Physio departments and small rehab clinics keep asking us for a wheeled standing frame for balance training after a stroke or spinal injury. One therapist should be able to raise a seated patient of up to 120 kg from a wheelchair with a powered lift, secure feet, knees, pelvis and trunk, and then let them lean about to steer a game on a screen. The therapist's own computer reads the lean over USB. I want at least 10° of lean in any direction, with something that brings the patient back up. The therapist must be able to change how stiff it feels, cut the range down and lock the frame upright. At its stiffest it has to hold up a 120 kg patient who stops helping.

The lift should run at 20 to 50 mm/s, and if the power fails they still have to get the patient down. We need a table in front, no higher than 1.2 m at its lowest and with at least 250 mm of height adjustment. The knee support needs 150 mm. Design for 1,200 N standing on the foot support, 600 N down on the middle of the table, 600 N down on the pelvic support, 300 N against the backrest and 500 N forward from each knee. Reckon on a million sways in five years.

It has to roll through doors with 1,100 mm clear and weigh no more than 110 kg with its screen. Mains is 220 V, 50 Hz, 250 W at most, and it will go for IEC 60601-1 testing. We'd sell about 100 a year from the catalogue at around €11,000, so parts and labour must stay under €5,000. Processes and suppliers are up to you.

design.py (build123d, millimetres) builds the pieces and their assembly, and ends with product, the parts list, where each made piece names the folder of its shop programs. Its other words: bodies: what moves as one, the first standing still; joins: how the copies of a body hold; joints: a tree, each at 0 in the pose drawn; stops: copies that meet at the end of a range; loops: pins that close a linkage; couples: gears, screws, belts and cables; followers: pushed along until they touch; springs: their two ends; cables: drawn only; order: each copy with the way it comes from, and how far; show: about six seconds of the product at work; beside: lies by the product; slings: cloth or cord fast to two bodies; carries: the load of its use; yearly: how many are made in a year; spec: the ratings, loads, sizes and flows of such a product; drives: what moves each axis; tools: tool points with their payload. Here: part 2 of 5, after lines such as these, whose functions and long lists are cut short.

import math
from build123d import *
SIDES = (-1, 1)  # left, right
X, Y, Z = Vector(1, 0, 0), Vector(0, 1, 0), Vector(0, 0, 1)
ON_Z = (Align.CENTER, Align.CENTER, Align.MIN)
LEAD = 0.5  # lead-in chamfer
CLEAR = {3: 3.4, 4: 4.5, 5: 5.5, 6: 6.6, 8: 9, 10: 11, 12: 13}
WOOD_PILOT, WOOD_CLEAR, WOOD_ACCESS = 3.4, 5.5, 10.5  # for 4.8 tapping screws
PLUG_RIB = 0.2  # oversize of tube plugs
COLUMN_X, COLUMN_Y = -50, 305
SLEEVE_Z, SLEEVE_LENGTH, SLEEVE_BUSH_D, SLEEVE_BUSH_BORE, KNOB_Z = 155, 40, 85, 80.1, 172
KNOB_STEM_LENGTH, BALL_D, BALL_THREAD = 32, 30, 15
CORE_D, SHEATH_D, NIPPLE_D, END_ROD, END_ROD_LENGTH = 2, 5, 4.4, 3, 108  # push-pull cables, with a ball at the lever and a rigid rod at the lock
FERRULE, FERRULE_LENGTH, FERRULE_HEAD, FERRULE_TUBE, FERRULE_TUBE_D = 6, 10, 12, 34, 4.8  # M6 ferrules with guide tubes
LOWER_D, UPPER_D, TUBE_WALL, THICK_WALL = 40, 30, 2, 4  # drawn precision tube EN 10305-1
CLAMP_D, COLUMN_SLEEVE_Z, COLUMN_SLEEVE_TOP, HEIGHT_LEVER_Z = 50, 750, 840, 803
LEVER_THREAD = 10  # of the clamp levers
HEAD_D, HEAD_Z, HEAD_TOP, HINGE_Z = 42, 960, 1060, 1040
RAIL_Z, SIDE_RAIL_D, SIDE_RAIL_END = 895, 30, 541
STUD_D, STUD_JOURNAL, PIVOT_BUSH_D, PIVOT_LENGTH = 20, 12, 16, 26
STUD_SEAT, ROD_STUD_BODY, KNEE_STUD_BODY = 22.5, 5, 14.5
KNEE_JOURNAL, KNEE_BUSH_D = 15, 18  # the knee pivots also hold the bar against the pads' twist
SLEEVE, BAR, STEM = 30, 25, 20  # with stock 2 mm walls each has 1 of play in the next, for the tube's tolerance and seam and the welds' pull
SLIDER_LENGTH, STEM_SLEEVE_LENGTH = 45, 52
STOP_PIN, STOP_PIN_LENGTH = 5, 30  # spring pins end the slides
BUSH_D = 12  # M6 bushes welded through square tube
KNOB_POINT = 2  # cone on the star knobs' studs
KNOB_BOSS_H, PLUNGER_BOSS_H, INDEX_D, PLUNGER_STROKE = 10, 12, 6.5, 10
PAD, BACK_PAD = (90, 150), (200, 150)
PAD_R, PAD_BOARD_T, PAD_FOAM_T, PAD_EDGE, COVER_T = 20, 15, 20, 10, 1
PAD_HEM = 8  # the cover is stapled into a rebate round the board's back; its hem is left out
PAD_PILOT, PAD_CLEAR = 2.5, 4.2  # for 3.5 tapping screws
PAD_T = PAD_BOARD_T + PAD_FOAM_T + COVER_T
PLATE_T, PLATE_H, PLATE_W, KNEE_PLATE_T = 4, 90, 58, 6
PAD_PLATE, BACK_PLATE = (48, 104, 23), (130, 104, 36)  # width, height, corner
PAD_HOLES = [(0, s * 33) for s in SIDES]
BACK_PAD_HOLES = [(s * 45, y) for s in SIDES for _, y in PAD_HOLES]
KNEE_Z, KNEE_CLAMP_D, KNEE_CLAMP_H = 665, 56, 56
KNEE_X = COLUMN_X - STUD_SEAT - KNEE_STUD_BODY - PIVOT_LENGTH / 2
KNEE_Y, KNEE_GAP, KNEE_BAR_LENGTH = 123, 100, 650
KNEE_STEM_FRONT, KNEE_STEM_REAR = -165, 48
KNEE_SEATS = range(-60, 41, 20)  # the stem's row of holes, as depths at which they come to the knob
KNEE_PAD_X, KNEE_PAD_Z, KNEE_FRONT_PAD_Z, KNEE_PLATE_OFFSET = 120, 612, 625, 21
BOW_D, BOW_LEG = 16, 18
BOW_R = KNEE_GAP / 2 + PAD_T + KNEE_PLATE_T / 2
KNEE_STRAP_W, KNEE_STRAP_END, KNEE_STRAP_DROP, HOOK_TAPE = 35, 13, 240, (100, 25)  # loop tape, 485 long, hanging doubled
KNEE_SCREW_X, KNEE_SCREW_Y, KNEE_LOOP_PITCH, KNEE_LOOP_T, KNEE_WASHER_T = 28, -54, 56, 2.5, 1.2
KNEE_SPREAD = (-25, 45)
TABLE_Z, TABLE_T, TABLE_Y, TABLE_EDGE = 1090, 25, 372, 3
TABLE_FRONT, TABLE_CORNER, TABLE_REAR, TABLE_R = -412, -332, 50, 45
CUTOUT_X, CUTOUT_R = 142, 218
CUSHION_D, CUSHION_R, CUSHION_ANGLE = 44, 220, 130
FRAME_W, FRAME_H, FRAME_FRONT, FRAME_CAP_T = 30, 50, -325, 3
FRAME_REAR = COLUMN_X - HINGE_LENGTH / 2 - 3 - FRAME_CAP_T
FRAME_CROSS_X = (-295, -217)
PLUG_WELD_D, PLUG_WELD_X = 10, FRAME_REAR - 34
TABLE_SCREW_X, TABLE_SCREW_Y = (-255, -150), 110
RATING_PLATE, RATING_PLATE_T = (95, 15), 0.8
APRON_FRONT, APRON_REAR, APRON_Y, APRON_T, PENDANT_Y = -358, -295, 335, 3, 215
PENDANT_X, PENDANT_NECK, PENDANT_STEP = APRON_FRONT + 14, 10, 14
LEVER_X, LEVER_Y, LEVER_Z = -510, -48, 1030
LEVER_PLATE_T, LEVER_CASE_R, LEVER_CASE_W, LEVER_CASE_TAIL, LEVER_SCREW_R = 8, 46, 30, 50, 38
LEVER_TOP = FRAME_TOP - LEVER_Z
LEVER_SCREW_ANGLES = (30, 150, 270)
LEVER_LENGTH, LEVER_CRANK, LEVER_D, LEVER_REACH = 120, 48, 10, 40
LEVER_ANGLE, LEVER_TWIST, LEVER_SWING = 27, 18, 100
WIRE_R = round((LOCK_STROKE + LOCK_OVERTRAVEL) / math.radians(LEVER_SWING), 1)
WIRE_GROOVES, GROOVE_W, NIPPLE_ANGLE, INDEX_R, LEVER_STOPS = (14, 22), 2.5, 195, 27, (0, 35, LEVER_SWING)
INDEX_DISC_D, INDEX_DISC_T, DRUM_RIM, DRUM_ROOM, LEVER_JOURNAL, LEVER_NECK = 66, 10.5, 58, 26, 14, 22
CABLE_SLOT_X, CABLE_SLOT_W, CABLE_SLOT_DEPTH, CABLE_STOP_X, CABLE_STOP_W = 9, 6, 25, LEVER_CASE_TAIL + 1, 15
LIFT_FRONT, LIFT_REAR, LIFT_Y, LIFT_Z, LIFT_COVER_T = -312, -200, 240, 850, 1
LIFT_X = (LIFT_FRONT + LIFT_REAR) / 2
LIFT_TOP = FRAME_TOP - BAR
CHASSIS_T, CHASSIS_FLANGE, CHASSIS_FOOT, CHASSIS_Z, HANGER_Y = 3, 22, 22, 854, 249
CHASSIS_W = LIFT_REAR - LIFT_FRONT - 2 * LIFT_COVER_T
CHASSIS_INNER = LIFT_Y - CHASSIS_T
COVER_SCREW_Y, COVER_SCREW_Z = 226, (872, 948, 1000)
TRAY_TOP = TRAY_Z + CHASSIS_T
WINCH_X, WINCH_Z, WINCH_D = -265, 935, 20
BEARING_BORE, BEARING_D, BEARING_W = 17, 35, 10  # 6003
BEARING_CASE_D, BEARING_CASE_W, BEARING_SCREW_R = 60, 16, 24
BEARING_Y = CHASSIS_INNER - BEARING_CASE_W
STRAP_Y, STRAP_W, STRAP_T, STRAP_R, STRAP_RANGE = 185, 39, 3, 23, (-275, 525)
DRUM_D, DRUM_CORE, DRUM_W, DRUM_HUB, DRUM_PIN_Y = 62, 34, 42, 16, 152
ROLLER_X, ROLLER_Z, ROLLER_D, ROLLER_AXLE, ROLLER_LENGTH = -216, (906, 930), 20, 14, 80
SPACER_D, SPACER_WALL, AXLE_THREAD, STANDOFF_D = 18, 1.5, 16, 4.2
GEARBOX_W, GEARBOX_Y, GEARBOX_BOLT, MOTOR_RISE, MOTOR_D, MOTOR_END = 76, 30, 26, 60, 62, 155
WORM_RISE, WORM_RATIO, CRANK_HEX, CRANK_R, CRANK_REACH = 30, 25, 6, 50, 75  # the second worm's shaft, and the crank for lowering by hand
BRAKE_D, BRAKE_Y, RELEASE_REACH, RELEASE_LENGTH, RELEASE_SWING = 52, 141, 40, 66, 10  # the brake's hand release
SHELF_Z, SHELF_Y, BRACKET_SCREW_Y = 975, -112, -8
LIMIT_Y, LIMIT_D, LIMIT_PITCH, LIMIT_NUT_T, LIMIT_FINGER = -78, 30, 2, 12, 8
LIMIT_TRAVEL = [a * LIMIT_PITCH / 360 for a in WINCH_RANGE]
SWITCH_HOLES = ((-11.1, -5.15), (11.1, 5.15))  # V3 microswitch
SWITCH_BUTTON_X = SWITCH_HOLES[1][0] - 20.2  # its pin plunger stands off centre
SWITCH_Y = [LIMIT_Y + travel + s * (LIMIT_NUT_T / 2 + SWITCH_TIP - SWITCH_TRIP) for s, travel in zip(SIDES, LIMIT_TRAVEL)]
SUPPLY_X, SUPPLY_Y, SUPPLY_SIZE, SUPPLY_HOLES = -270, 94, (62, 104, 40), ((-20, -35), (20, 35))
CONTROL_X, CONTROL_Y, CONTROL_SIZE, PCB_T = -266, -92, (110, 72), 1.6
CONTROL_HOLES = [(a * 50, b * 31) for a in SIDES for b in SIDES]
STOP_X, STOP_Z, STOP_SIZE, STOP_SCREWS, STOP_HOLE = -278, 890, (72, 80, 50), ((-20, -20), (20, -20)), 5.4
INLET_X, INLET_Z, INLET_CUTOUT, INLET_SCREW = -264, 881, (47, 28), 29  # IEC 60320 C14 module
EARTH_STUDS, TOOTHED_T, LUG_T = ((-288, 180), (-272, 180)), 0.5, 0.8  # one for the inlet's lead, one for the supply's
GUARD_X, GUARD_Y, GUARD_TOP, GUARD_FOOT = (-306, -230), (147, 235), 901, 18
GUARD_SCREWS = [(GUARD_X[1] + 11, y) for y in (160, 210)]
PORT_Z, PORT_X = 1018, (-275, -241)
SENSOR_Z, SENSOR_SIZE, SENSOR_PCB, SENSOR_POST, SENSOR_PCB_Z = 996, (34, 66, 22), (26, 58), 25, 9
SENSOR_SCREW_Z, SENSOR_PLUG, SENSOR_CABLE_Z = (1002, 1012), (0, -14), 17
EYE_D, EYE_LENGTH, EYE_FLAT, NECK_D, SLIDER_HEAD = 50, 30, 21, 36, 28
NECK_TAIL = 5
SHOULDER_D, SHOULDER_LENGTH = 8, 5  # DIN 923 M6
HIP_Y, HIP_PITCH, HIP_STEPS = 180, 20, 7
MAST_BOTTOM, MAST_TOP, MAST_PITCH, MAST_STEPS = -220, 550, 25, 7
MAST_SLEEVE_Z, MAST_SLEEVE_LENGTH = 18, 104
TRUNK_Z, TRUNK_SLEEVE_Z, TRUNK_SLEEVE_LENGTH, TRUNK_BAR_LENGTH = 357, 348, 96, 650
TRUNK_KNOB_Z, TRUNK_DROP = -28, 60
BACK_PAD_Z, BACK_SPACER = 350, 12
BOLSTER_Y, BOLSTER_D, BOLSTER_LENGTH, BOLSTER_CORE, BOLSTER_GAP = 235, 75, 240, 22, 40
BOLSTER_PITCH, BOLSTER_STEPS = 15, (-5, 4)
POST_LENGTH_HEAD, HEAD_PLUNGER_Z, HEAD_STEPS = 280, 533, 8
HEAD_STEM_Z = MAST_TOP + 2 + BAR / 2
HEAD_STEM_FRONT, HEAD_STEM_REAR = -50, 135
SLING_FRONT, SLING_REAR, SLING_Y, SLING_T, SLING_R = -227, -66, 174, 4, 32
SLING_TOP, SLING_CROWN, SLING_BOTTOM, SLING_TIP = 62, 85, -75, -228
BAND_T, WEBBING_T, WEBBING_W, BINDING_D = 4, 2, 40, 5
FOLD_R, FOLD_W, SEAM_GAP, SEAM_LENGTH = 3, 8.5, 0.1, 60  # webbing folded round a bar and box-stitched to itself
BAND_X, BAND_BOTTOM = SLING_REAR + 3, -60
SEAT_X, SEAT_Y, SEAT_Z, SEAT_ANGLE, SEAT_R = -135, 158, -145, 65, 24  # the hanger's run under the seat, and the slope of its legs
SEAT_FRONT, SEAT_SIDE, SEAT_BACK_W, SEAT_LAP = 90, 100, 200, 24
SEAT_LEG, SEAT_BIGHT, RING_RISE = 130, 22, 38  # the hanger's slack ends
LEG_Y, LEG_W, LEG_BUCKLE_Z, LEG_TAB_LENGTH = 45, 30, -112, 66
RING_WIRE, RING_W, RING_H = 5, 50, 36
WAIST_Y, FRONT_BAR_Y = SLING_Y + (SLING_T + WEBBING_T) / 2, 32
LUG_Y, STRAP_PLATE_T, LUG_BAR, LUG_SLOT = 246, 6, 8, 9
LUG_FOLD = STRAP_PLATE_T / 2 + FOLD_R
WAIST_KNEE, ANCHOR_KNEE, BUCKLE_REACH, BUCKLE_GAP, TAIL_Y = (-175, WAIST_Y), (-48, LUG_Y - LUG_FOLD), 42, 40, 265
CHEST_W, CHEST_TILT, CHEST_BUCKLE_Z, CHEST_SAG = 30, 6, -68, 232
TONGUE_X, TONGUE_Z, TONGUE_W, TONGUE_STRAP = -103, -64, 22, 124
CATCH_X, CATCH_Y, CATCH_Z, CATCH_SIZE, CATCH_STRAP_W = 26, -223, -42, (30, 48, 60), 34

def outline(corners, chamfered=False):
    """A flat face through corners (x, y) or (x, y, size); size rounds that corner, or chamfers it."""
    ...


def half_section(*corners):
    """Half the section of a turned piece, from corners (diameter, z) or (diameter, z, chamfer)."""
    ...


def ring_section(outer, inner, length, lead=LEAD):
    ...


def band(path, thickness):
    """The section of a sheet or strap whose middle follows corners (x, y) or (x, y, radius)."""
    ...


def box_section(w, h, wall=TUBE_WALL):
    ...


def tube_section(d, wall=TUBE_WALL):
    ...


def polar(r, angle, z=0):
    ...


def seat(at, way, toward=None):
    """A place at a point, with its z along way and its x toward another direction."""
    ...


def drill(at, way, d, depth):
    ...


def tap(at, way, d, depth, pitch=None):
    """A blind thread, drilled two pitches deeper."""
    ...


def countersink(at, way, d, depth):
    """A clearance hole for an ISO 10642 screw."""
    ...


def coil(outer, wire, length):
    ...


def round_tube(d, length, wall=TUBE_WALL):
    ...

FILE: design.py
# Sliding supports


def square_tube(size, length, holes=(), stops=()):
    """Square tube along z, centred; holes are (z, diameter, walls), drilled from +x through one wall or both; stops are pins' holes along y."""
    with BuildPart() as part:
        extrude(box_section(size, size), length / 2, both=True)
        for z, d, walls in holes:
            drill((size / 2, 0, z), -X, d, size if walls == 2 else TUBE_WALL)
        for z in stops:
            drill((0, size / 2, z), -Y, STOP_PIN, size)
    return part.part


def make_frame_bush():
    """Welded in its chamfers, and dressed flush."""
    with BuildPart() as part:
        revolve(half_section((6, 0), (BUSH_D - 0.1, 0, 1.5), (BUSH_D - 0.1, BAR, 1.5), (6, BAR)), Axis.Z)
    return part.part


def make_slider():
    return square_tube(SLEEVE, SLIDER_LENGTH, [(0, CLEAR[8], 1)])


def make_stem_sleeve():
    return square_tube(BAR, STEM_SLEEVE_LENGTH, [(0, CLEAR[8], 1)])


def make_knob_boss():
    with BuildPart() as part:
        revolve(half_section((8, 0), (16, 0), (16, KNOB_BOSS_H, LEAD), (8, KNOB_BOSS_H)), Axis.Z)
    return part.part


def make_plunger_boss():
    """Takes an M12 x 1.5 index plunger."""
    with BuildPart() as part:
        revolve(half_section((12, 0), (18, 0), (18, PLUNGER_BOSS_H, LEAD), (12, PLUNGER_BOSS_H)), Axis.Z)
    return part.part


def plate(size, holes, thickness=PLATE_T, shift=0):
    with BuildPart() as part:
        with BuildSketch():
            with Locations((shift, 0)):
                RectangleRounded(*size)
            with Locations(*holes):
                Circle(PAD_CLEAR / 2, mode=Mode.SUBTRACT)
        extrude(amount=-thickness)
    return part.part


def make_pad_plate():
    return plate(PAD_PLATE, PAD_HOLES)


def make_knee_plate():
    return plate((PLATE_W, PLATE_H, 8), PAD_HOLES, KNEE_PLATE_T, -KNEE_PLATE_OFFSET)


def make_back_plate():
    return plate(BACK_PLATE, BACK_PAD_HOLES)


def pad_board(size, holes):
    with BuildPart() as part:
        with BuildSketch():
            RectangleRounded(size[0] - 2 * COVER_T, size[1] - 2 * COVER_T, PAD_R - COVER_T)
            with Locations(*holes):
                Circle(PAD_PILOT / 2, mode=Mode.SUBTRACT)
        extrude(amount=PAD_BOARD_T)
        with BuildSketch():
            Rectangle(*size)
            RectangleRounded(size[0] - 2 * PAD_HEM, size[1] - 2 * PAD_HEM, PAD_R - PAD_HEM, mode=Mode.SUBTRACT)
        extrude(amount=COVER_T, mode=Mode.SUBTRACT)
    return part.part


def cushion(size, inset, bottom):
    """The pad's shape from a height up, so far inside its cover."""
    with BuildPart() as part:
        with BuildSketch(Plane.XY.offset(bottom)):
            RectangleRounded(size[0] - 2 * inset, size[1] - 2 * inset, PAD_R - inset)
        extrude(amount=PAD_T - inset - bottom)
        fillet(part.edges().group_by(Axis.Z)[-1], PAD_EDGE + COVER_T - inset)
    return part.part


def pad_cover(size):
    outer, inner = cushion(size, 0, 0), cushion(size, COVER_T, 0)
    with BuildPart() as part:
        add(outer)
        add(inner, mode=Mode.SUBTRACT)
    return part.part


def make_pad_board():
    return pad_board(PAD, PAD_HOLES)


KNEE_HOLES = [(KNEE_SCREW_X, KNEE_SCREW_Y + k * KNEE_LOOP_PITCH) for k in (0, 1)]


def make_knee_board():
    """A pad board with pilot holes for the knee strap or its loop."""
    board = make_pad_board()
    with BuildPart() as part:
        add(board)
        for x, y in KNEE_HOLES:
            drill((x, y, 0), Z, WOOD_PILOT, PAD_BOARD_T)
    return part.part


def make_pad_foam():
    return cushion(PAD, COVER_T, PAD_BOARD_T)


def make_pad_cover():
    return pad_cover(PAD)


def make_back_board():
    return pad_board(BACK_PAD, BACK_PAD_HOLES)


def make_back_foam():
    return cushion(BACK_PAD, COVER_T, PAD_BOARD_T)


def make_back_cover():
    return pad_cover(BACK_PAD)


# Knee support


def make_knee_clamp():
    with BuildPart() as part:
        revolve(Pos(0, 0, -KNEE_CLAMP_H / 2) * ring_section(KNEE_CLAMP_D, LOWER_D + 0.3, KNEE_CLAMP_H, 0.8), Axis.Z)
        drill((-STUD_SEAT, 0, 0), -X, STUD_D, CLAMP_D)
        drill((0, -KNEE_CLAMP_D / 2, 0), Y, LEVER_THREAD, 12)
    return part.part


KNEE_STOPS = [s * (KNEE_Y + travel + end * (SLIDER_LENGTH + STOP_PIN) / 2) for s in SIDES for end, travel in zip(SIDES, KNEE_SPREAD)]


def make_knee_bar():
    return square_tube(BAR, KNEE_BAR_LENGTH, [(s * COLUMN_Y, KNEE_BUSH_D, 2) for s in SIDES], KNEE_STOPS)


KNEE_STEM_MIDDLE = (KNEE_STEM_FRONT + KNEE_STEM_REAR) / 2


def make_knee_stem():
    return square_tube(STEM, KNEE_STEM_REAR - KNEE_STEM_FRONT, [(KNEE_X - depth - KNEE_STEM_MIDDLE, INDEX_D, 2) for depth in KNEE_SEATS])


def make_knee_bow():
    with BuildPart() as part:
        with BuildLine():
            Line((0, -BOW_R), (-BOW_LEG, -BOW_R))
            ThreePointArc((-BOW_LEG, -BOW_R), (-BOW_LEG - BOW_R, 0), (-BOW_LEG, BOW_R))
            Line((-BOW_LEG, BOW_R), (0, BOW_R))
        with BuildSketch(Plane((0, -BOW_R, 0), z_dir=X)):
            Circle(BOW_D / 2)
        sweep()
    return part.part


def make_knee_strap():
    """Swivels on its screw, the origin. In use it passes behind the calf, through the loop on the opposite pad, and back onto itself."""
    near, far, fold = WEBBING_T / 2, 2.5 * WEBBING_T, KNEE_STRAP_DROP
    strap = webbing([(-KNEE_STRAP_END, near), (fold, near, FOLD_R), (fold, near + FOLD_W, FOLD_R), (fold - 10, near + FOLD_W, 10), (fold - 40, far, 10), (KNEE_STRAP_END, far)], KNEE_STRAP_W)
    with BuildPart() as part:
        add(strap)
        drill((0, 0, 0), Y, WOOD_CLEAR, WEBBING_T)
    return part.part


# Table

TABLE_SCREWS = [(x, s * COLUMN_Y) for x in TABLE_SCREW_X for s in SIDES]
CROSS_SCREWS = [(x, s * TABLE_SCREW_Y) for x in FRAME_CROSS_X for s in SIDES]


def make_table():
    with BuildPart() as part:
        with BuildSketch() as sketch:
            with BuildLine():
                ThreePointArc((TABLE_CORNER, -TABLE_Y), (TABLE_FRONT, 0), (TABLE_CORNER, TABLE_Y))
                Polyline((TABLE_CORNER, TABLE_Y), (TABLE_REAR, TABLE_Y), (TABLE_REAR, -TABLE_Y), (TABLE_CORNER, -TABLE_Y))
            make_face()
            fillet(sketch.vertices(), TABLE_R)
            with Locations((CUTOUT_X, 0)):
                Circle(CUTOUT_R, mode=Mode.SUBTRACT)
            fillet(sketch.vertices().filter_by(lambda v: v.X > 0 and abs(v.Y) < CUTOUT_R), 10)
        extrude(amount=TABLE_T)
        fillet(part.edges().filter_by(Plane.XY), TABLE_EDGE)
        for x, y in TABLE_SCREWS + CROSS_SCREWS:
            drill((x, y, 0), Z, WOOD_PILOT, 21)
    return part.part


def make_edge_cushion():
    """Its rebate lies on the table's cut-out; the origin is the cut-out's centre on the table top."""
    r, half = CUSHION_D / 2, CUSHION_ANGLE / 2
    with BuildPart() as part:
        with BuildSketch(Plane.XZ.rotated((0, 0, 180 - half))):
            with Locations((CUSHION_R, 0)):
                Circle(r)
        revolve(axis=Axis.Z, revolution_arc=CUSHION_ANGLE)
        fillet(part.edges().filter_by(GeomType.CIRCLE).filter_by(lambda e: e.radius < CUSHION_D), 12)
        revolve(half_section((2 * CUTOUT_R, 0), (4 * CUTOUT_R, 0), (4 * CUTOUT_R, -CUSHION_D), (2 * CUTOUT_R, -CUSHION_D)), Axis.Z, mode=Mode.SUBTRACT)
    return part.part


def make_frame_side():
    with BuildPart() as part:
        extrude(Plane.YZ * box_section(FRAME_W, FRAME_H), FRAME_REAR - FRAME_FRONT)
        for x in TABLE_SCREW_X:
            drill((x - FRAME_FRONT, 0, FRAME_H / 2), -Z, WOOD_CLEAR, TUBE_WALL)
            drill((x - FRAME_FRONT, 0, -FRAME_H / 2), Z, WOOD_ACCESS, TUBE_WALL)
        drill((PLUG_WELD_X - FRAME_FRONT, -FRAME_W / 2, 0), Y, PLUG_WELD_D, FRAME_W)  # plug welds to the hinge pin's shank
    return part.part


def make_frame_cap():
    with BuildPart() as part:
        with BuildSketch():
            RectangleRounded(FRAME_W + 2, FRAME_H, 3)
            Circle(FRAME_W / 2 - TUBE_WALL, mode=Mode.SUBTRACT)
        extrude(amount=FRAME_CAP_T)
    return part.part


def make_frame_cross():
    holes = [(s * y, d, walls) for s in SIDES for y, d, walls in ((TABLE_SCREW_Y, WOOD_CLEAR, 2), (TABLE_SCREW_Y, WOOD_ACCESS, 1), (HANGER_Y, BUSH_D, 2))]
    return square_tube(BAR, 2 * COLUMN_Y - FRAME_W, holes)


def make_apron():
    """Ties the frame's front ends; the pendant hangs in its keyhole, and must be lifted to come out."""
    half = [(APRON_FRONT, APRON_Y, 4), (APRON_REAR, APRON_Y, 4), (APRON_REAR, HANGER_Y + 20, 4), (LIFT_FRONT - 6, HANGER_Y + 20, 4)]
    with BuildPart() as part:
        with BuildSketch():
            add(outline(half + [(x, -y, r) for x, y, r in half[::-1]]))
            with Locations((APRON_FRONT, PENDANT_Y)):
                Rectangle(2 * (PENDANT_X - APRON_FRONT), PENDANT_NECK + 1, mode=Mode.SUBTRACT)
            with Locations((PENDANT_X, PENDANT_Y)):
                Circle(PENDANT_STEP / 2 + 0.3, mode=Mode.SUBTRACT)
        extrude(amount=APRON_T)
    return part.part


def make_rating_plate():
    with BuildPart() as part:
        with BuildSketch():
            RectangleRounded(*RATING_PLATE, 2)
        extrude(amount=RATING_PLATE_T)
    return part.part


# Lock lever: x to the rear, y up, z along the shaft toward the lever

LEVER_SCREWS = [polar(LEVER_SCREW_R, a) for a in LEVER_SCREW_ANGLES]
INDEX_ANGLE, NIPPLE_SEAT = -30, NIPPLE_D + 0.2


def make_lever_plate():
    arm = FRAME_CROSS_X[0] - BAR / 2 - LEVER_X
    with BuildPart() as part:
        with BuildSketch():
            Circle(LEVER_CASE_R)
            add(outline([(0, -20), (LEVER_CASE_TAIL + 16, -20, 10), (LEVER_CASE_TAIL + 52, LEVER_TOP - BAR, 20), (arm, LEVER_TOP - BAR), (arm, LEVER_TOP), (0, LEVER_TOP)]))
        extrude(amount=-LEVER_PLATE_T)
        drill((0, 0, 0), -Z, LEVER_JOURNAL, LEVER_PLATE_T)
        drill(polar(INDEX_R, INDEX_ANGLE), -Z, 12, LEVER_PLATE_T)  # M12 x 1.5
        for at in LEVER_SCREWS:
            drill(at, -Z, CLEAR[5], LEVER_PLATE_T)
    return part.part


def make_lever_case():
    """Goes on last, its slot passing over the hooked-in cables. Its chamber keeps their nipples in and closes the drum's grooves, so that the cores can push."""
    with BuildPart() as part:
        with BuildSketch() as sketch:
            Circle(LEVER_CASE_R)
            add(outline([(0, -20), (LEVER_CASE_TAIL, -20, 3), (LEVER_CASE_TAIL, LEVER_TOP, 3), (0, LEVER_TOP)]))
            fillet(sketch.vertices().filter_by(lambda v: 0 < v.X < LEVER_CASE_R - 1), 8)
        extrude(amount=LEVER_CASE_W)
        drill((0, 0, 0), Z, INDEX_DISC_D + 1, INDEX_DISC_T + 0.5)
        drill((0, 0, 0), Z, DRUM_RIM + 0.6, DRUM_ROOM)
        drill((0, 0, 0), Z, LEVER_NECK, LEVER_CASE_W)
        for at in LEVER_SCREWS:
            tap(at, Z, 5, 14)
        with BuildSketch():
            with Locations((CABLE_SLOT_X + LEVER_CASE_TAIL / 2, WIRE_R)):
                SlotCenterToCenter(LEVER_CASE_TAIL, CABLE_SLOT_W)
        extrude(amount=CABLE_SLOT_DEPTH, mode=Mode.SUBTRACT)
    return part.part


def make_cable_stop():
    """Welded on the lever plate, behind the case. The ferrules screw into it, and the nipples pass through its threads."""
    with BuildPart() as part:
        Box(FERRULE_LENGTH, CABLE_STOP_W, LEVER_CASE_W, align=ON_Z)
        for z in WIRE_GROOVES:
            drill((FERRULE_LENGTH / 2, 0, z), -X, FERRULE, FERRULE_LENGTH)
    return part.part


def make_lever_drum():
    """Pulls and pushes both lock cables, so the plunger finds a hole (free, 6 degrees, locked) only when both plugs have got there."""
    root, top, w = round(2 * WIRE_R - CORE_D, 1), LEVER_REACH + 13, GROOVE_W / 2
    journal, neck = LEVER_JOURNAL - 0.1, LEVER_NECK - 0.1
    grooves = [c for z in WIRE_GROOVES for c in ((DRUM_RIM, z - w), (root, z - w), (root, z + w), (DRUM_RIM, z + w))]
    with BuildPart() as part:
        revolve(half_section((0, -LEVER_PLATE_T), (journal, -LEVER_PLATE_T, LEAD), (journal, 0.2), (INDEX_DISC_D, 0.2, LEAD), (INDEX_DISC_D, INDEX_DISC_T, LEAD), (DRUM_RIM, INDEX_DISC_T),
                             *grooves, (DRUM_RIM, DRUM_ROOM - 0.2, LEAD), (neck, DRUM_ROOM - 0.2), (neck, top, 1), (0, top)), Axis.Z)
        for angle in LEVER_STOPS:
            drill(polar(INDEX_R, INDEX_ANGLE + angle), Z, INDEX_D, 7)
        way = polar(1, 180 - LEVER_ANGLE)
        drill(way * LEVER_NECK / 2 + Z * LEVER_REACH, -way, LEVER_D + 0.1, LEVER_NECK)
        drill((0, 0, top), -Z, 6, 11)
        for z in WIRE_GROOVES:  # each nipple drops into its seat from the rim
            drill(polar(DRUM_RIM / 2, NIPPLE_ANGLE, z), -polar(1, NIPPLE_ANGLE), NIPPLE_SEAT, DRUM_RIM / 2 - WIRE_R + NIPPLE_SEAT / 2)
    return part.part


LEVER_BEND_R, LEVER_TAIL = 25, 12


def make_lever_rod():
    with BuildPart() as part:
        with BuildLine():
            FilletPolyline((-LEVER_TAIL, 0), (LEVER_LENGTH, 0), (LEVER_LENGTH, LEVER_CRANK), radius=LEVER_BEND_R)
        with BuildSketch(Plane.YZ.offset(-LEVER_TAIL)):
            Circle(LEVER_D / 2)
        sweep()
    return part.part


# Belt lift: the chassis and covers are drawn from the lift's middle, at their height above the floor

BEARING_SCREWS = [polar(BEARING_SCREW_R, 45 + 90 * k) for k in range(4)]
CHASSIS_FLAT = CHASSIS_W - 4 * CHASSIS_T


def lift_end(side):
    x, y, r = (CHASSIS_W - CHASSIS_T) / 2, side * (LIFT_Y - CHASSIS_T / 2), 1.5 * CHASSIS_T
    tip, top = side * (LIFT_Y - CHASSIS_FLANGE), LIFT_TOP - CHASSIS_T / 2
    outside, inward = lambda x, z: Vector(x - LIFT_X, side * LIFT_Y, z), Y * -side
    with BuildPart() as part:
        extrude(Plane.XY.offset(CHASSIS_Z) * band([(-x, tip), (-x, y, r), (x, y, r), (x, tip)], CHASSIS_T), LIFT_TOP - CHASSIS_Z - 12)
        extrude(Plane.YZ * band([(y, CHASSIS_Z), (y, top, r), (side * (LIFT_Y + CHASSIS_FOOT), top)], CHASSIS_T), CHASSIS_FLAT / 2, both=True)
        for x in FRAME_CROSS_X:
            drill((x - LIFT_X, side * HANGER_Y, LIFT_TOP), -Z, CLEAR[6], CHASSIS_T)
        for z in COVER_SCREW_Z:
            for s in SIDES:
                drill((s * CHASSIS_W / 2, side * COVER_SCREW_Y, z), X * -s, 3, CHASSIS_T)
        for at in BEARING_SCREWS:
            countersink(outside(WINCH_X + at.X, WINCH_Z + at.Y), inward, 4, CHASSIS_T)
        for z in ROLLER_Z:
            drill(outside(ROLLER_X, z), inward, CLEAR[6], CHASSIS_T)
        drill(outside(WINCH_X, WINCH_Z + MOTOR_RISE), inward, 14, CHASSIS_T)  # left: stop cable; right: the crank is stowed here
        for x in PORT_X if side > 0 else PORT_X[1:]:
            drill(outside(x, PORT_Z), inward, 12.2, CHASSIS_T)
        if side < 0:
            for x, z in STOP_SCREWS:
                drill(outside(STOP_X + x, STOP_Z + z), inward, STOP_HOLE, CHASSIS_T)
        else:
            with Locations(seat(outside(INLET_X, INLET_Z), inward, X)):
                Box(*INLET_CUTOUT, CHASSIS_T, align=ON_Z, mode=Mode.SUBTRACT)
            for s in SIDES:
                drill(outside(INLET_X + s * INLET_SCREW, INLET_Z), inward, 3, CHASSIS_T)
    return part.part


def make_left_lift_end():
    return lift_end(-1)


def make_right_lift_end():
    return lift_end(1)


BRACKET_SCREWS = [(WINCH_X + s * GEARBOX_BOLT, BRACKET_SCREW_Y) for s in SIDES]
STANDOFFS = [(CONTROL_X - v, CONTROL_Y + u) for u, v in CONTROL_HOLES]


def make_lift_tray():
    """A bare pad round each earth stud is masked from the coat."""
    with BuildPart() as part:
        with BuildSketch():
            with Locations((LIFT_X, 0)):
                Rectangle(CHASSIS_FLAT, 2 * CHASSIS_INNER)
            for places, d in ((BRACKET_SCREWS, CLEAR[6]), (STANDOFFS, STANDOFF_D), (EARTH_STUDS, CLEAR[4]), (GUARD_SCREWS, 4), ([(SUPPLY_X + x, SUPPLY_Y + y) for x, y in SUPPLY_HOLES], CLEAR[3])):
                with Locations(*places):
                    Circle(d / 2, mode=Mode.SUBTRACT)
        extrude(amount=CHASSIS_T)
    return part.part


def make_mains_guard():
    """Roofs the inlet, the earth studs and the supply's terminals, so that slack webbing can't reach their leads."""
    t, (front, rear) = LIFT_COVER_T, GUARD_X
    top, foot = GUARD_TOP - t / 2, TRAY_TOP + t / 2
    with BuildPart() as part:
        extrude(Plane.XZ.offset(-GUARD_Y[1]) * band([(front, top), (rear, top, 1.5 * t), (rear, foot, 1.5 * t), (rear + GUARD_FOOT, foot)], t), GUARD_Y[1] - GUARD_Y[0], dir=-Y)
        for x, y in GUARD_SCREWS:
            drill((x, y, TRAY_TOP), Z, CLEAR[4], t)
    return part.part


GEARBOX_SCREWS = [(a * GEARBOX_BOLT, b * GEARBOX_BOLT) for a in SIDES for b in SIDES]
SWITCH_X = [s * SWITCH_BUTTON_X for s in SIDES]  # each button lies in line with the limit nut's finger

SWITCH_SCREWS = [(x + dx, y + dy) for x, y in zip(SWITCH_X, SWITCH_Y) for dx, dy in SWITCH_HOLES]


def make_motor_bracket():
    """Takes the gearbox's torque; its shelf guides the limit nut and carries the switches."""
    y, r, foot, shelf = -GEARBOX_Y - CHASSIS_T / 2, 1.5 * CHASSIS_T, TRAY_TOP + CHASSIS_T / 2, SHELF_Z - CHASSIS_T / 2
    with BuildPart() as part:
        extrude(Plane.YZ * band([(BRACKET_SCREW_Y + 12, foot), (y, foot, r), (y, shelf, r), (SHELF_Y, shelf)], CHASSIS_T), GEARBOX_W / 2, both=True)
        drill((0, -GEARBOX_Y, WINCH_Z), -Y, 36, CHASSIS_T)
        for x, z in GEARBOX_SCREWS:
            drill((x, -GEARBOX_Y, WINCH_Z + z), -Y, CLEAR[6], CHASSIS_T)
        for x, y in BRACKET_SCREWS:
            drill((x - WINCH_X, y, TRAY_TOP), Z, CLEAR[6], CHASSIS_T)
        for x, y in SWITCH_SCREWS:
            drill((x, y, SHELF_Z), -Z, 3, CHASSIS_T)
        with Locations((0, LIMIT_Y + sum(LIMIT_TRAVEL) / 2, shelf)):
            Box(LIMIT_FINGER + 0.5, LIMIT_NUT_T + 13, CHASSIS_T, mode=Mode.SUBTRACT)
    return part.part


STRAP_SLOT, STRAP_SLOT_Z = (STRAP_W + 30, 60), 910  # the strap clears its lower edge by 4 with the rails at their lowest


def cover_holes(x):
    for s in SIDES:
        for z in COVER_SCREW_Z:
            drill((x, s * COVER_SCREW_Y, z), X, CLEAR[3], LIFT_COVER_T)


def make_rear_cover():
    t, half = LIFT_COVER_T, CHASSIS_W / 2
    with BuildPart() as part:
        extrude(Plane.XZ * band([(-half + 0.5, LIFT_Z + t / 2), (half + t / 2, LIFT_Z + t / 2, 1.5 * t), (half + t / 2, LIFT_TOP - 2)], t), LIFT_Y, both=True)
        with BuildSketch(Plane.YZ.offset(half)):
            with Locations(*[(s * (STRAP_Y - 4), STRAP_SLOT_Z) for s in SIDES]):
                RectangleRounded(*STRAP_SLOT, 4)
        extrude(amount=t, mode=Mode.SUBTRACT)
        cover_holes(half)
    return part.part


def make_front_cover():
    with BuildPart() as part:
        with BuildSketch(Plane.YZ):
            with Locations((0, (LIFT_Z + LIFT_TOP - 2) / 2)):
                RectangleRounded(2 * LIFT_Y, LIFT_TOP - LIFT_Z - 2, 2)
            with Locations((SUPPLY_Y, TRAY_TOP + 25), ((GEARBOX_Y + MOTOR_END - 28) / 2, WINCH_Z + MOTOR_RISE)):
                with GridLocations(10, 0, 9, 1):
                    SlotOverall(36, 4, rotation=90, mode=Mode.SUBTRACT)
            with Locations((0, WINCH_Z + WORM_RISE)):
                Circle(5, mode=Mode.SUBTRACT)  # for the crank
            with Locations((BRAKE_Y + 4, WINCH_Z + MOTOR_RISE)):
                SlotOverall(20, 8, mode=Mode.SUBTRACT)  # for the brake's lever
        extrude(amount=LIFT_COVER_T)
        cover_holes(0)
    return part.part


SHAFT_HALF = BEARING_Y + BEARING_W
KEY, KEY_DEPTH = (6, 40), 3.5  # DIN 6885 A


def make_winch_shaft():
    journal = BEARING_BORE + 0.01
    end = [(WINCH_D, BEARING_Y, 0.3), (journal, BEARING_Y), (journal, SHAFT_HALF, LEAD)]
    with BuildPart() as part:
        revolve(half_section((0, -SHAFT_HALF), *[(d, -z, *lead) for d, z, *lead in end[::-1]], *end, (0, SHAFT_HALF)), Axis.Z)
        with BuildSketch(Plane.YZ.offset(WINCH_D / 2)):
            SlotOverall(KEY[1], KEY[0], rotation=90)
        extrude(amount=-KEY_DEPTH, mode=Mode.SUBTRACT)
        for s in SIDES:
            drill((WINCH_D / 2, 0, s * DRUM_PIN_Y), -X, 6, WINCH_D)
    return part.part


def make_strap_drum():
    """The origin is the strap's middle."""
    w, core, bore = DRUM_W / 2, DRUM_CORE, WINCH_D + 0.03
    inner = -w - 4 - DRUM_HUB
    with BuildPart() as part:
        revolve(half_section((bore, inner, LEAD), (36, inner, LEAD), (36, -w - 4), (DRUM_D, -w - 4, LEAD), (DRUM_D, -w), (core, -w), (core, w), (DRUM_D, w),
                             (DRUM_D, w + 4, LEAD), (bore, w + 4, LEAD)), Axis.Z)
        drill((18, 0, DRUM_PIN_Y - STRAP_Y), -X, 5.98, 36)
        for s in SIDES:
            drill((core / 2, 0, s * 10), -X, 4, 10)  # the strap's end is screwed down under two dead turns
    return part.part


def make_bearing_case():
    bore = BEARING_D - 0.01
    with BuildPart() as part:
        revolve(half_section((bore, 0, LEAD), (BEARING_CASE_D, 0, LEAD), (BEARING_CASE_D, BEARING_CASE_W, LEAD), (30, BEARING_CASE_W), (30, BEARING_W + 0.2), (bore, BEARING_W + 0.2)), Axis.Z)
        for at in BEARING_SCREWS:
            drill(at, Z, 4, BEARING_CASE_W)
    return part.part


def make_roller_axle():
    with BuildPart() as part:
        Cylinder(ROLLER_AXLE / 2, 2 * CHASSIS_INNER)
        for s in SIDES:
            tap((0, 0, s * CHASSIS_INNER), Z * -s, 6, AXLE_THREAD)
    return part.part


def make_strap_roller():
    with BuildPart() as part:
        revolve(ring_section(ROLLER_D, ROLLER_AXLE + 0.25, ROLLER_LENGTH), Axis.Z)
    return part.part


SPACER_HALF = CHASSIS_INNER - ROLLER_LENGTH - 0.6


def make_roller_spacer():
    return round_tube(SPACER_D, 2 * SPACER_HALF, SPACER_WALL)


def make_limit_screw():
    """M30 x 2; the origin is the nut's place. It is turned on the shaft until the upper switch trips at the right length of strap, and then locked."""
    bore = WINCH_D + 0.1
    with BuildPart() as part:
        revolve(half_section((bore, -32, LEAD), (36, -32, LEAD), (36, -20, LEAD), (27, -20), (27, -16), (LIMIT_D, -16), (LIMIT_D, 18, 1.5), (bore, 18, LEAD)), Axis.Z)
        drill((18, 0, -26), -X, 5, 10)
    return part.part


def make_limit_nut():
    f, top = LIMIT_FINGER / 2, SHELF_Z - WINCH_Z + 10
    with BuildPart() as part:
        extrude(outline([(-21, -21, 8), (21, -21, 8), (21, 21, 8), (f, 21, 6), (f, top, 1), (-f, top, 1), (-f, 21, 6), (-21, 21, 8)]), LIMIT_NUT_T / 2, both=True)
        Cylinder(LIMIT_D / 2, LIMIT_NUT_T, mode=Mode.SUBTRACT)
    return part.part


def bare_board(size, holes, d):
    with BuildPart() as part:
        with BuildSketch():
            Rectangle(*size)
            with Locations(*holes):
                Circle(d / 2, mode=Mode.SUBTRACT)
        extrude(amount=PCB_T)
    return part.part


def make_control_board():
    return bare_board(CONTROL_SIZE, CONTROL_HOLES, 3.2)


SENSOR_HOLES = [(0, s * SENSOR_POST) for s in SIDES]


def make_sensor_board():
    return bare_board(SENSOR_PCB, SENSOR_HOLES, 3.2)


def make_sensor_case():
    """Its saddle lies on the column head, which touches it at the origin."""
    w, h, depth = SENSOR_SIZE
    with BuildPart() as part:
        with BuildSketch(Plane.XY.offset(-3)):
            RectangleRounded(w, h, 4)
        extrude(amount=depth + 3)
        with Locations((0, 0, -HEAD_D / 2)):
            Cylinder(HEAD_D / 2, h, rotation=(90, 0, 0), mode=Mode.SUBTRACT)
        with BuildSketch(Plane.XY.offset(3)):
            RectangleRounded(w - 5, h - 5, 1.5)
        extrude(amount=depth, mode=Mode.SUBTRACT)
        for x, y in SENSOR_HOLES:
            with Locations((x, y, 3)):
                Cylinder(3.5, SENSOR_PCB_Z - 3, align=ON_Z)
            drill((x, y, SENSOR_PCB_Z), -Z, 2.3, 7.5)
        for z in SENSOR_SCREW_Z:
            drill((0, z - SENSOR_Z, 3), -Z, CLEAR[4], 6)
        drill((w / 2, SENSOR_PLUG[1], SENSOR_CABLE_Z), -X, 4.2, 3)
    return part.part


def make_sensor_lid():
    """Its posts hold the board down."""
    w, h, depth = SENSOR_SIZE
    with BuildPart() as part:
        with BuildSketch():
            RectangleRounded(w, h, 4)
        extrude(amount=2.5)
        for x, y in SENSOR_HOLES:
            with Locations((x, y, SENSOR_PCB_Z + PCB_T - depth)):
                Cylinder(3.2, depth - SENSOR_PCB_Z - PCB_T, align=ON_Z)
            drill((x, y, 2.5), -Z, 3.2, depth)
    return part.part


# Rear support


def make_rail_slider():
    """Clamped to the side rail; the crossbar's eye turns on its neck, behind a DIN 471 circlip."""
    bore, neck, groove = SIDE_RAIL_D + 0.3, NECK_D - 0.15, EYE_LENGTH + 0.3
    with BuildPart() as part:
        revolve(half_section((bore, -SLIDER_HEAD, LEAD), (EYE_D, -SLIDER_HEAD, 2), (EYE_D, 0, LEAD), (neck, 0), (neck, groove), (34, groove), (34, groove + 1.85),
                             (neck, groove + 1.85), (neck, groove + NECK_TAIL, LEAD), (bore, groove + NECK_TAIL, LEAD)), Axis.Z)
        drill((EYE_D / 2, 0, -SLIDER_HEAD / 2), -X, LEVER_THREAD, 12)
    return part.part


def make_crossbar_eye():
    """Bored to size once it is welded to the crossbar."""
    with BuildPart() as part:
        revolve(ring_section(EYE_D, NECK_D, EYE_LENGTH), Axis.Z)
        split(bisect_by=Plane.YZ.offset(EYE_FLAT), keep=Keep.BOTTOM)
    return part.part


def make_crossbar():
    holes = [(s * (HIP_Y - k * HIP_PITCH), INDEX_D, 1) for s in SIDES for k in range(HIP_STEPS + 1)]
    return square_tube(BAR, 2 * (COLUMN_Y - EYE_FLAT), holes)


def make_mast_sleeve():
    return square_tube(SLEEVE, MAST_SLEEVE_LENGTH, [(-MAST_SLEEVE_Z, CLEAR[8], 1)])


MAST_MIDDLE = (MAST_BOTTOM + MAST_TOP) / 2
MAST_STOPS = (TRUNK_SLEEVE_Z - TRUNK_DROP - (TRUNK_SLEEVE_LENGTH + STOP_PIN) / 2, MAST_SLEEVE_Z + (MAST_SLEEVE_LENGTH + STOP_PIN) / 2)  # under the trunk sleeve, and on the mast sleeve
BOLSTER_STOPS = [s * (BOLSTER_Y + BOLSTER_STEPS[0] * BOLSTER_PITCH - (SLIDER_LENGTH + STOP_PIN) / 2) for s in SIDES]
HEAD_POST_MIDDLE = HEAD_STEM_Z - BAR / 2 - POST_LENGTH_HEAD / 2


def make_mast():
    holes = [(-k * MAST_PITCH - MAST_MIDDLE, INDEX_D, 1) for k in range(MAST_STEPS + 1)]
    return square_tube(BAR, MAST_TOP - MAST_BOTTOM, holes + [(HEAD_PLUNGER_Z - MAST_MIDDLE, CLEAR[8], 1)], [z - MAST_MIDDLE for z in MAST_STOPS])


def make_head_post():
    return square_tube(STEM, POST_LENGTH_HEAD, [(HEAD_PLUNGER_Z - k * MAST_PITCH - HEAD_POST_MIDDLE, INDEX_D, 1) for k in range(HEAD_STEPS + 1)])


def make_head_stem():
    return square_tube(STEM, HEAD_STEM_REAR - HEAD_STEM_FRONT)


def make_trunk_sleeve():
    return square_tube(SLEEVE, TRUNK_SLEEVE_LENGTH, [(TRUNK_KNOB_Z, CLEAR[8], 1)])


def make_trunk_bar():
    holes = [(s * (BOLSTER_Y + k * BOLSTER_PITCH), INDEX_D, 1) for s in SIDES for k in range(BOLSTER_STEPS[0], BOLSTER_STEPS[1] + 1)]
    return square_tube(BAR, TRUNK_BAR_LENGTH, holes, BOLSTER_STOPS)


def make_back_spacer():
    return square_tube(STEM, BACK_SPACER)


def make_bolster_tube():
    return round_tube(BOLSTER_CORE, BOLSTER_GAP + BOLSTER_LENGTH - 20)


def make_bolster():
    with BuildPart() as part:
        revolve(Plane.XZ * outline([(BOLSTER_CORE / 2, 0), (BOLSTER_D / 2, 0, 5), (BOLSTER_D / 2, BOLSTER_LENGTH, 12), (0, BOLSTER_LENGTH), (0, BOLSTER_LENGTH - 20), (BOLSTER_CORE / 2, BOLSTER_LENGTH - 20)]), Axis.Z)
    return part.part


def crown(half, top, rise, bottom):
    """A panel's front view: level over the bends beyond half, arched between them."""
    with BuildSketch() as sketch:
        with BuildLine():
            ThreePointArc((-half, top), (0, rise), (half, top))
            Polyline((half, top), (2 * half, top), (2 * half, bottom), (-2 * half, bottom), (-2 * half, top), (-half, top))
        make_face()
    return Plane.YZ * sketch.sketch


SLING_BEND = SLING_FRONT + SLING_R
FLAP = [(SLING_BEND, SLING_BOTTOM), (SLING_BEND + 14, SLING_TIP - 22, 18), (SLING_REAR, -130, 20), (SLING_REAR, SLING_TOP, 30), (SLING_BEND + 10, SLING_TOP)]


def sling_half(plan):
    """A side of the padded pelvic belt, with its flap over the hip and its part of the front."""
    front = SLING_FRONT - SLING_T
    with BuildPart() as part:
        extrude(band(plan, SLING_T), -2 * SLING_TIP, both=True)
        extrude(Plane.XZ * outline([(front, SLING_CROWN), (front, SLING_BOTTOM), *FLAP, (FLAP[-1][0], SLING_CROWN)]), 2 * SLING_Y, both=True, mode=Mode.INTERSECT)
        extrude(crown(SLING_Y - SLING_R, SLING_TOP, SLING_CROWN - 1, 2 * SLING_TIP), 2 * SLING_FRONT, mode=Mode.INTERSECT)
    return part.part


def make_sling():
    """The belt opens in front: this half laps over the wing on hook-and-loop tape, and the waist straps buckle over both."""
    return sling_half([(SLING_REAR, SLING_Y), (SLING_FRONT, SLING_Y, SLING_R), (SLING_FRONT, SLING_R - SLING_Y + 2)])


def make_sling_wing():
    front = SLING_FRONT + SLING_T
    return sling_half([(SLING_REAR, -SLING_Y), (front, -SLING_Y, SLING_R - SLING_T), (front, SLING_Y - SLING_R - 2)])


def webbing(path, width):
    with BuildPart() as part:
        extrude(band(path, WEBBING_T), width / 2, both=True)
    return part.part


SEAT_SIN, SEAT_COS = math.sin(math.radians(SEAT_ANGLE)), math.cos(math.radians(SEAT_ANGLE))
SEAT_LAYER = (WEBBING_T + BAND_T) / 2


def on_seat(depth, rise, *radius):
    """A corner in the rear support's side view, so far behind the hanger and above it."""
    return (SEAT_X + depth * SEAT_SIN - rise * SEAT_COS, SEAT_Z + depth * SEAT_COS + rise * SEAT_SIN, *radius)


def make_sling_hanger():
    """One length of webbing, 770 from ring to ring, is sewn under the padded seat and up its sides. Its ends hang slack into the seat."""
    down, fold = SEAT_Y - SEAT_BIGHT, RING_RISE - (RING_WIRE + WEBBING_T) / 2
    back, seam, r = down + FOLD_W, down + WEBBING_T + SEAM_GAP, SEAT_BIGHT / 2 - 1
    half = [(SEAT_Y, 0, SEAT_R), (SEAT_Y, SEAT_LEG, r), (down, SEAT_LEG, r), (down, fold, FOLD_R), (back, fold, FOLD_R), (back, fold + 9, 4), (seam, fold + 20, 4), (seam, fold + 20 + SEAM_LENGTH)]
    return webbing([(-y, *rest) for y, *rest in half[::-1]] + half, WEBBING_W)


def make_sling_seat():
    """The padded panel that carries the patient, 310 wide and 240 from the thighs up to the back band, to which it is sewn. Its sides gather to the hanger."""
    w, r, end = SEAT_Y - SEAT_LAYER, SEAT_R - SEAT_LAYER, WEBBING_W / 2 + 4
    corner = (BAND_X - BAND_T - on_seat(0, SEAT_LAYER)[0]) / SEAT_SIN
    rear, back = corner - SEAT_R * math.tan(math.radians(SEAT_ANGLE / 2)), BAND_BOTTOM + SEAT_LAP - on_seat(corner, SEAT_LAYER)[1]
    side = [(-SEAT_FRONT, 0), (rear, 0), (rear, SEAT_R + 6), (end, SEAT_SIDE), (-end, SEAT_SIDE), (-SEAT_FRONT, SEAT_R + 6)]
    with BuildPart() as part:
        extrude(band([(-w, SEAT_SIDE), (-w, SEAT_LAYER, r), (w, SEAT_LAYER, r), (w, SEAT_SIDE)], BAND_T), 2 * SEAT_FRONT, both=True)
        extrude(Plane.ZY * outline(side), SEAT_Y, both=True, mode=Mode.INTERSECT)
        extrude(Plane.ZY * band([(0, SEAT_LAYER), (corner, SEAT_LAYER, SEAT_R), (corner + back * SEAT_COS, SEAT_LAYER + back * SEAT_SIN)], BAND_T), SEAT_BACK_W / 2, both=True)
    return part.part


def make_leg_strap():
    """Sewn under the seat's front edge. It passes between the legs to a buckle on the belt, so that the seat can't ride up; its slack lies on the seat."""
    edge, slack = -SEAT_FRONT - 5, 30
    path = [on_seat(-25, 0), on_seat(edge, 0, FOLD_R), on_seat(edge, FOLD_W, FOLD_R), on_seat(slack, FOLD_W, 5), on_seat(slack, 22, 5)]
    return webbing([*path, on_seat((WAIST_X - on_seat(0, 22)[0]) / SEAT_SIN, 22, 10), (WAIST_X, LEG_BUCKLE_Z - BUCKLE_GAP / 2)], LEG_W)


def make_leg_tab():
    """Box-stitched to the belt's front; a leg strap's buckle hangs on it."""
    with BuildPart() as part:
        Box(LEG_W, LEG_TAB_LENGTH, WEBBING_T, align=(Align.CENTER, Align.MIN, Align.CENTER))
    return part.part


def make_back_band():
    x, y, r = BAND_X, SLING_Y - (SLING_T + BAND_T) / 2, 20
    with BuildPart() as part:
        extrude(band([(x - 60, -y), (x, -y, r), (x, y, r), (x - 60, y)], BAND_T), SLING_Y, both=True)
        extrude(crown(y - r, SLING_TOP, 128, BAND_BOTTOM), SLING_FRONT, mode=Mode.INTERSECT)
    return part.part


BUCKLE_WAY = (Vector(*ANCHOR_KNEE) - Vector(*WAIST_KNEE)).normalized()
BUCKLE_AT = Vector(*WAIST_KNEE) + BUCKLE_WAY * BUCKLE_REACH
WAIST_X = SLING_FRONT - (WAIST_Y - SLING_Y)
BAR_WRAP = (BAR + WEBBING_T) / 2


def make_waist_strap():
    """Doubled back through the front buckle; the two tails let the belt out from 960 to 1270 round."""
    end, r, fold = BUCKLE_AT - BUCKLE_WAY * BUCKLE_GAP / 2, SLING_R + WAIST_Y - SLING_Y, FRONT_BAR_Y - WEBBING_T / 2
    tail = [(WAIST_X - FOLD_W, fold, FOLD_R), (WAIST_X - FOLD_W, WAIST_Y + FOLD_W, r + FOLD_W), (SLING_BEND + 5, WAIST_Y + FOLD_W)]
    return webbing([(end.X, end.Y), (*WAIST_KNEE, 20), (WAIST_X, WAIST_Y, r), (WAIST_X, fold, FOLD_R), *tail], WEBBING_W)


def make_anchor_strap():
    """Looped through the strap plate and box-stitched to itself."""
    start, fold = BUCKLE_AT + BUCKLE_WAY * BUCKLE_GAP / 2, -BAR / 2 - LUG_BAR - LUG_SLOT + WEBBING_T / 2
    seam = Vector(*ANCHOR_KNEE) - BUCKLE_WAY * 8 + Z.cross(BUCKLE_WAY) * (WEBBING_T + SEAM_GAP)
    end = seam - BUCKLE_WAY * SEAM_LENGTH
    loop = [(fold, LUG_Y - LUG_FOLD, FOLD_R), (fold, LUG_Y + LUG_FOLD, FOLD_R), (ANCHOR_KNEE[0] + 4, LUG_Y + LUG_FOLD, 5)]
    return webbing([(start.X, start.Y), (*ANCHOR_KNEE, 15), *loop, (seam.X, seam.Y, 8), (end.X, end.Y)], WEBBING_W)


def strap_tail(hang):
    """Tied round the crossbar, to hold up the stowed belt; hang gives its last corners."""
    r = BAR_WRAP
    return webbing([(r, r - 4), (r, -r, 4), (-r, -r, 4), (-r, 34, 14), (80, 16, 30), *hang], 24)


def make_left_strap_tail():
    return strap_tail([(74, -110, 120), (112, -232)])


def make_right_strap_tail():
    return strap_tail([(116, -20, 40), (128, -95)])


def make_catch_strap():
    """Sewn round the crossbar; the belt's quick-release catch hangs on it."""
    r = BAR_WRAP
    return webbing([(-r, -r), (-r, r, 4), (r, r, 4), (r, -r, 10), (CATCH_X, CATCH_Z + 10, 10), (CATCH_X, CATCH_Z - 10)], CATCH_STRAP_W)


def make_tongue_strap():
    """Sewn into the belt; its tongue goes into the catch, and tethers the belt while the buckles are set."""
    with BuildPart() as part:
        Box(CATCH_STRAP_W, TONGUE_STRAP, WEBBING_T, align=(Align.CENTER, Align.MIN, Align.CENTER))
    return part.part


def make_strap_plate():
    """A slotted lug, welded to the crossbar's front by its edge at the origin."""
    reach, slot = 2 * LUG_BAR + LUG_SLOT, WEBBING_W + 4
    with BuildPart() as part:
        with BuildSketch():
            with Locations((reach / 2, 0)):
                RectangleRounded(reach, slot + 2 * LUG_BAR, 6)
                RectangleRounded(LUG_SLOT, slot, 2, mode=Mode.SUBTRACT)
        extrude(amount=STRAP_PLATE_T / 2, both=True)
    return part.part


CHEST_R = (BOLSTER_CORE + WEBBING_T) / 2
CHEST_TOP = CHEST_R + CHEST_W / 2 * math.tan(math.radians(CHEST_TILT)) + 0.1
CHEST_WRAP = [(CHEST_R, CHEST_TOP, CHEST_R - 1.5), (-CHEST_R, CHEST_TOP, CHEST_R - 1.5)]  # sewn round the bolster's tube, which is the origin


def make_left_chest_strap():
    """Carries the buckle on its outer leg."""
    return webbing([(45, -135), (CHEST_R, -45, 40), *CHEST_WRAP, (-CHEST_R, CHEST_BUCKLE_Z + BUCKLE_GAP / 2)], CHEST_W)


def make_right_chest_strap():
    """800 long, to pass round the chest; it is sewn round the right bolster's tube and hangs slack, buckled to the left strap."""
    far = -2 * BOLSTER_Y - CHEST_R
    slack = [(-CHEST_R, -40, 60), (-50, -100, 60), (-20, 52 - CHEST_SAG, 45), (-170, -CHEST_SAG, 150), (far + 42, -CHEST_SAG, 60), (far, -120, 60)]
    return webbing([(CHEST_R, -14), *CHEST_WRAP, *slack, (far, CHEST_BUCKLE_Z - BUCKLE_GAP / 2)], CHEST_W)


# Standard parts

KEY_SIZE = {3: 2.5, 4: 3, 5: 4, 6: 5, 8: 6, 10: 8}


def screw(d, length, head, key, socket):
    """A shank toward -z under a head whose half section is given; socket is the depth of its hexagon."""
    with BuildPart() as part:
        revolve(half_section((0, -length), (d, -length, 0.1 * d), *head), Axis.Z)
        with BuildSketch(Plane.XY.offset(head[-1][1])):
            RegularPolygon(key / 2, 6, major_radius=False)
        extrude(amount=-socket, mode=Mode.SUBTRACT)
    return part.part


def cap_screw(d, length):  # ISO 4762
    head = {3: 5.5, 4: 7, 5: 8.5, 6: 10, 8: 13, 10: 16}[d]
    return screw(d, length, [(d, 0), (head, 0), (head, d, 0.1 * d), (0, d)], KEY_SIZE[d], 0.55 * d)


def button_screw(d, length):  # ISO 7380
    head, h = {3: 5.7, 4: 7.6, 5: 9.5, 6: 10.5, 8: 14}[d], 0.55 * d
    return screw(d, length, [(d, 0), (head, 0), (head, 0.15 * h), (0.85 * head, 0.55 * h), (0.55 * head, h), (0, h)], 0.6 * d, 0.3 * d)


def flush_screw(d, length):  # ISO 10642
    return screw(d, length, [(d, -0.62 * d), (2.24 * d, 0), (0, 0)], 0.6 * d, 0.4 * d)


def set_screw(d, length):  # ISO 4026
    return screw(d, length, [(d, 0), (0, 0)], d / 2, d / 2)


def tapping_screw(d, length):
    with BuildPart() as part:
        revolve(half_section((0, -length), (0.2 * d, -length), (d, 0.8 * d - length), (d, 0), (1.9 * d, 0), (1.9 * d, 0.8 * d, 0.3 * d), (0, 0.8 * d)), Axis.Z)
    return part.part


def nut(d, flats, height, top):
    """A hexagon under a collar or dome whose half section is given."""
    with BuildPart() as part:
        with BuildSketch():
            RegularPolygon(flats / 2, 6, major_radius=False)
            Circle(d / 2, mode=Mode.SUBTRACT)
        extrude(amount=height)
        revolve(Plane.XZ * outline([(d / 2, height), (0.47 * flats, height), *top]), Axis.Z)
    return part.part


def lock_nut(d, flats, height, top):  # ISO 10511
    return nut(d, flats, height, [(0.47 * flats, top, 1), (d / 2, top)])


def ring(outer, inner, height):
    return coil(outer, (outer - inner) / 2, height)


def dowel(d, length):  # ISO 2338
    with BuildPart() as part:
        revolve(half_section((0, 0), (d, 0, 0.1 * d), (d, length, 0.1 * d), (0, length)), Axis.Z)
    return part.part


def spring_pin(d, length):  # ISO 8752, at its fitted size; the slit is left out
    bore = round(0.68 * d, 1)
    with BuildPart() as part:
        revolve(Pos(0, 0, -length / 2) * half_section((bore, 0), (d + 0.1, 0, LEAD), (d + 0.1, length, LEAD), (bore, length)), Axis.Z)
    return part.part


def make_clinch_nut():  # M4
    with BuildPart() as part:
        revolve(half_section((4, -0.9), (STOP_HOLE, -0.9), (STOP_HOLE, 0), (7.9, 0), (7.9, 2), (4, 2)), Axis.Z)
    return part.part


def make_key():
    with BuildPart() as part:
        with BuildSketch():
            SlotOverall(KEY[1], KEY[0])
        extrude(amount=KEY[0])
    return part.part


def open_ring(outer, inner, height):
    with BuildPart() as part:
        extrude(tube_section(outer, (outer - inner) / 2), height)
        with Locations((outer / 2, 0, 0)):
            Box(outer - inner + 2, 3, 3 * height, mode=Mode.SUBTRACT)
    return part.part


def tube_plug(w, h):
    with BuildPart() as part:
        with BuildSketch():
            RectangleRounded(w, h, 3)
        extrude(amount=2.5)
        with BuildSketch():
            RectangleRounded(w - 2 * TUBE_WALL + PLUG_RIB, h - 2 * TUBE_WALL + PLUG_RIB, 1.1)
        extrude(amount=-9)
    return part.part


def make_shoulder_screw():  # DIN 923 M6 x 5
    """The origin is the face of its shoulder."""
    top = SHOULDER_LENGTH + 3.1
    with BuildPart() as part:
        revolve(half_section((0, -9), (6, -9, 0.6), (6, 0), (SHOULDER_D, 0), (SHOULDER_D, SHOULDER_LENGTH), (13, SHOULDER_LENGTH), (13, top, 0.6), (0, top)), Axis.Z)
        with Locations((0, 0, top)):
            Box(13, 1.6, 3.2, mode=Mode.SUBTRACT)
    return part.part


def make_sleeve_bush():  # ISO 3547, at its fitted size
    with BuildPart() as part:
        revolve(ring_section(SLEEVE_BUSH_D + 0.06, SLEEVE_BUSH_BORE, SLEEVE_LENGTH), Axis.Z)
    return part.part


def make_gland():  # M12
    with BuildPart() as part:
        revolve(half_section((6.5, -8), (12, -8), (12, 0), (16.8, 0), (16.8, 22, 2.4), (6.5, 22)), Axis.Z)
    return part.part


def make_grommet():
    with BuildPart() as part:
        revolve(half_section((7, -CHASSIS_T - 2), (18, -CHASSIS_T - 2, 1), (18, -CHASSIS_T), (14, -CHASSIS_T), (14, 0), (18, 0), (18, 2, 1), (7, 2)), Axis.Z)
    return part.part


# Bought units

LEVER_STUD, LEVER_PAD, KNOB_STUD = 18, 1.5, 18


def make_clamp_lever():
    """The origin is the face of the brass pad on its stud; the handle points along x."""
    with BuildPart() as part:
        revolve(half_section((0, 0), (8, 0), (8, LEVER_PAD), (LEVER_THREAD, LEVER_PAD, LEAD), (LEVER_THREAD, LEVER_STUD), (13, LEVER_STUD), (14, LEVER_STUD + 10),
                             (19, LEVER_STUD + 12), (18, LEVER_STUD + 32, 3), (0, LEVER_STUD + 32)), Axis.Z)
        for x, z, w, h in ((4, 22, 15, 13), (45, 29, 12, 9), (88, 38, 10, 7)):
            with BuildSketch(Plane.YZ.offset(x)):
                with Locations((0, LEVER_STUD + z)):
                    RectangleRounded(w, h, 3)
        loft(ruled=True)
    return part.part


def star_knob(stud):
    """The origin is the tip of its M8 stud."""
    with BuildPart() as part:
        revolve(half_section((0, 0), (8, 0, KNOB_POINT), (8, stud), (15, stud), (16, stud + 9), (32, stud + 12), (32, stud + 21, 3), (0, stud + 21)), Axis.Z)
        with PolarLocations(19, 6):
            Cylinder(5.5, stud + 21, align=ON_Z, mode=Mode.SUBTRACT)
    return part.part


def make_ball_knob():  # M10
    with BuildPart() as part:
        with Locations((0, 0, 13)):
            Sphere(BALL_D / 2)
        split(bisect_by=Plane.XY)
        drill((0, 0, 0), Z, 10, BALL_THREAD)
    return part.part


PLUNGER_THREAD, PLUNGER_BODY = 8, 24
PLUNGER_PIN = PLUNGER_BOSS_H + TUBE_WALL + 3.5
SHORT_THREAD, SHORT_BODY, SHORT_STROKE = 7.5, 14, 6


def plunger_body(thread, body):
    with BuildPart() as part:
        revolve(half_section((6.1, -thread), (12, -thread, 0.8), (12, 0), (15, 0), (15, body, 1), (6.1, body)), Axis.Z)
        with BuildSketch():
            RegularPolygon(9.5, 6, major_radius=False)
            Circle(3.05, mode=Mode.SUBTRACT)
        extrude(amount=9)
    return part.part
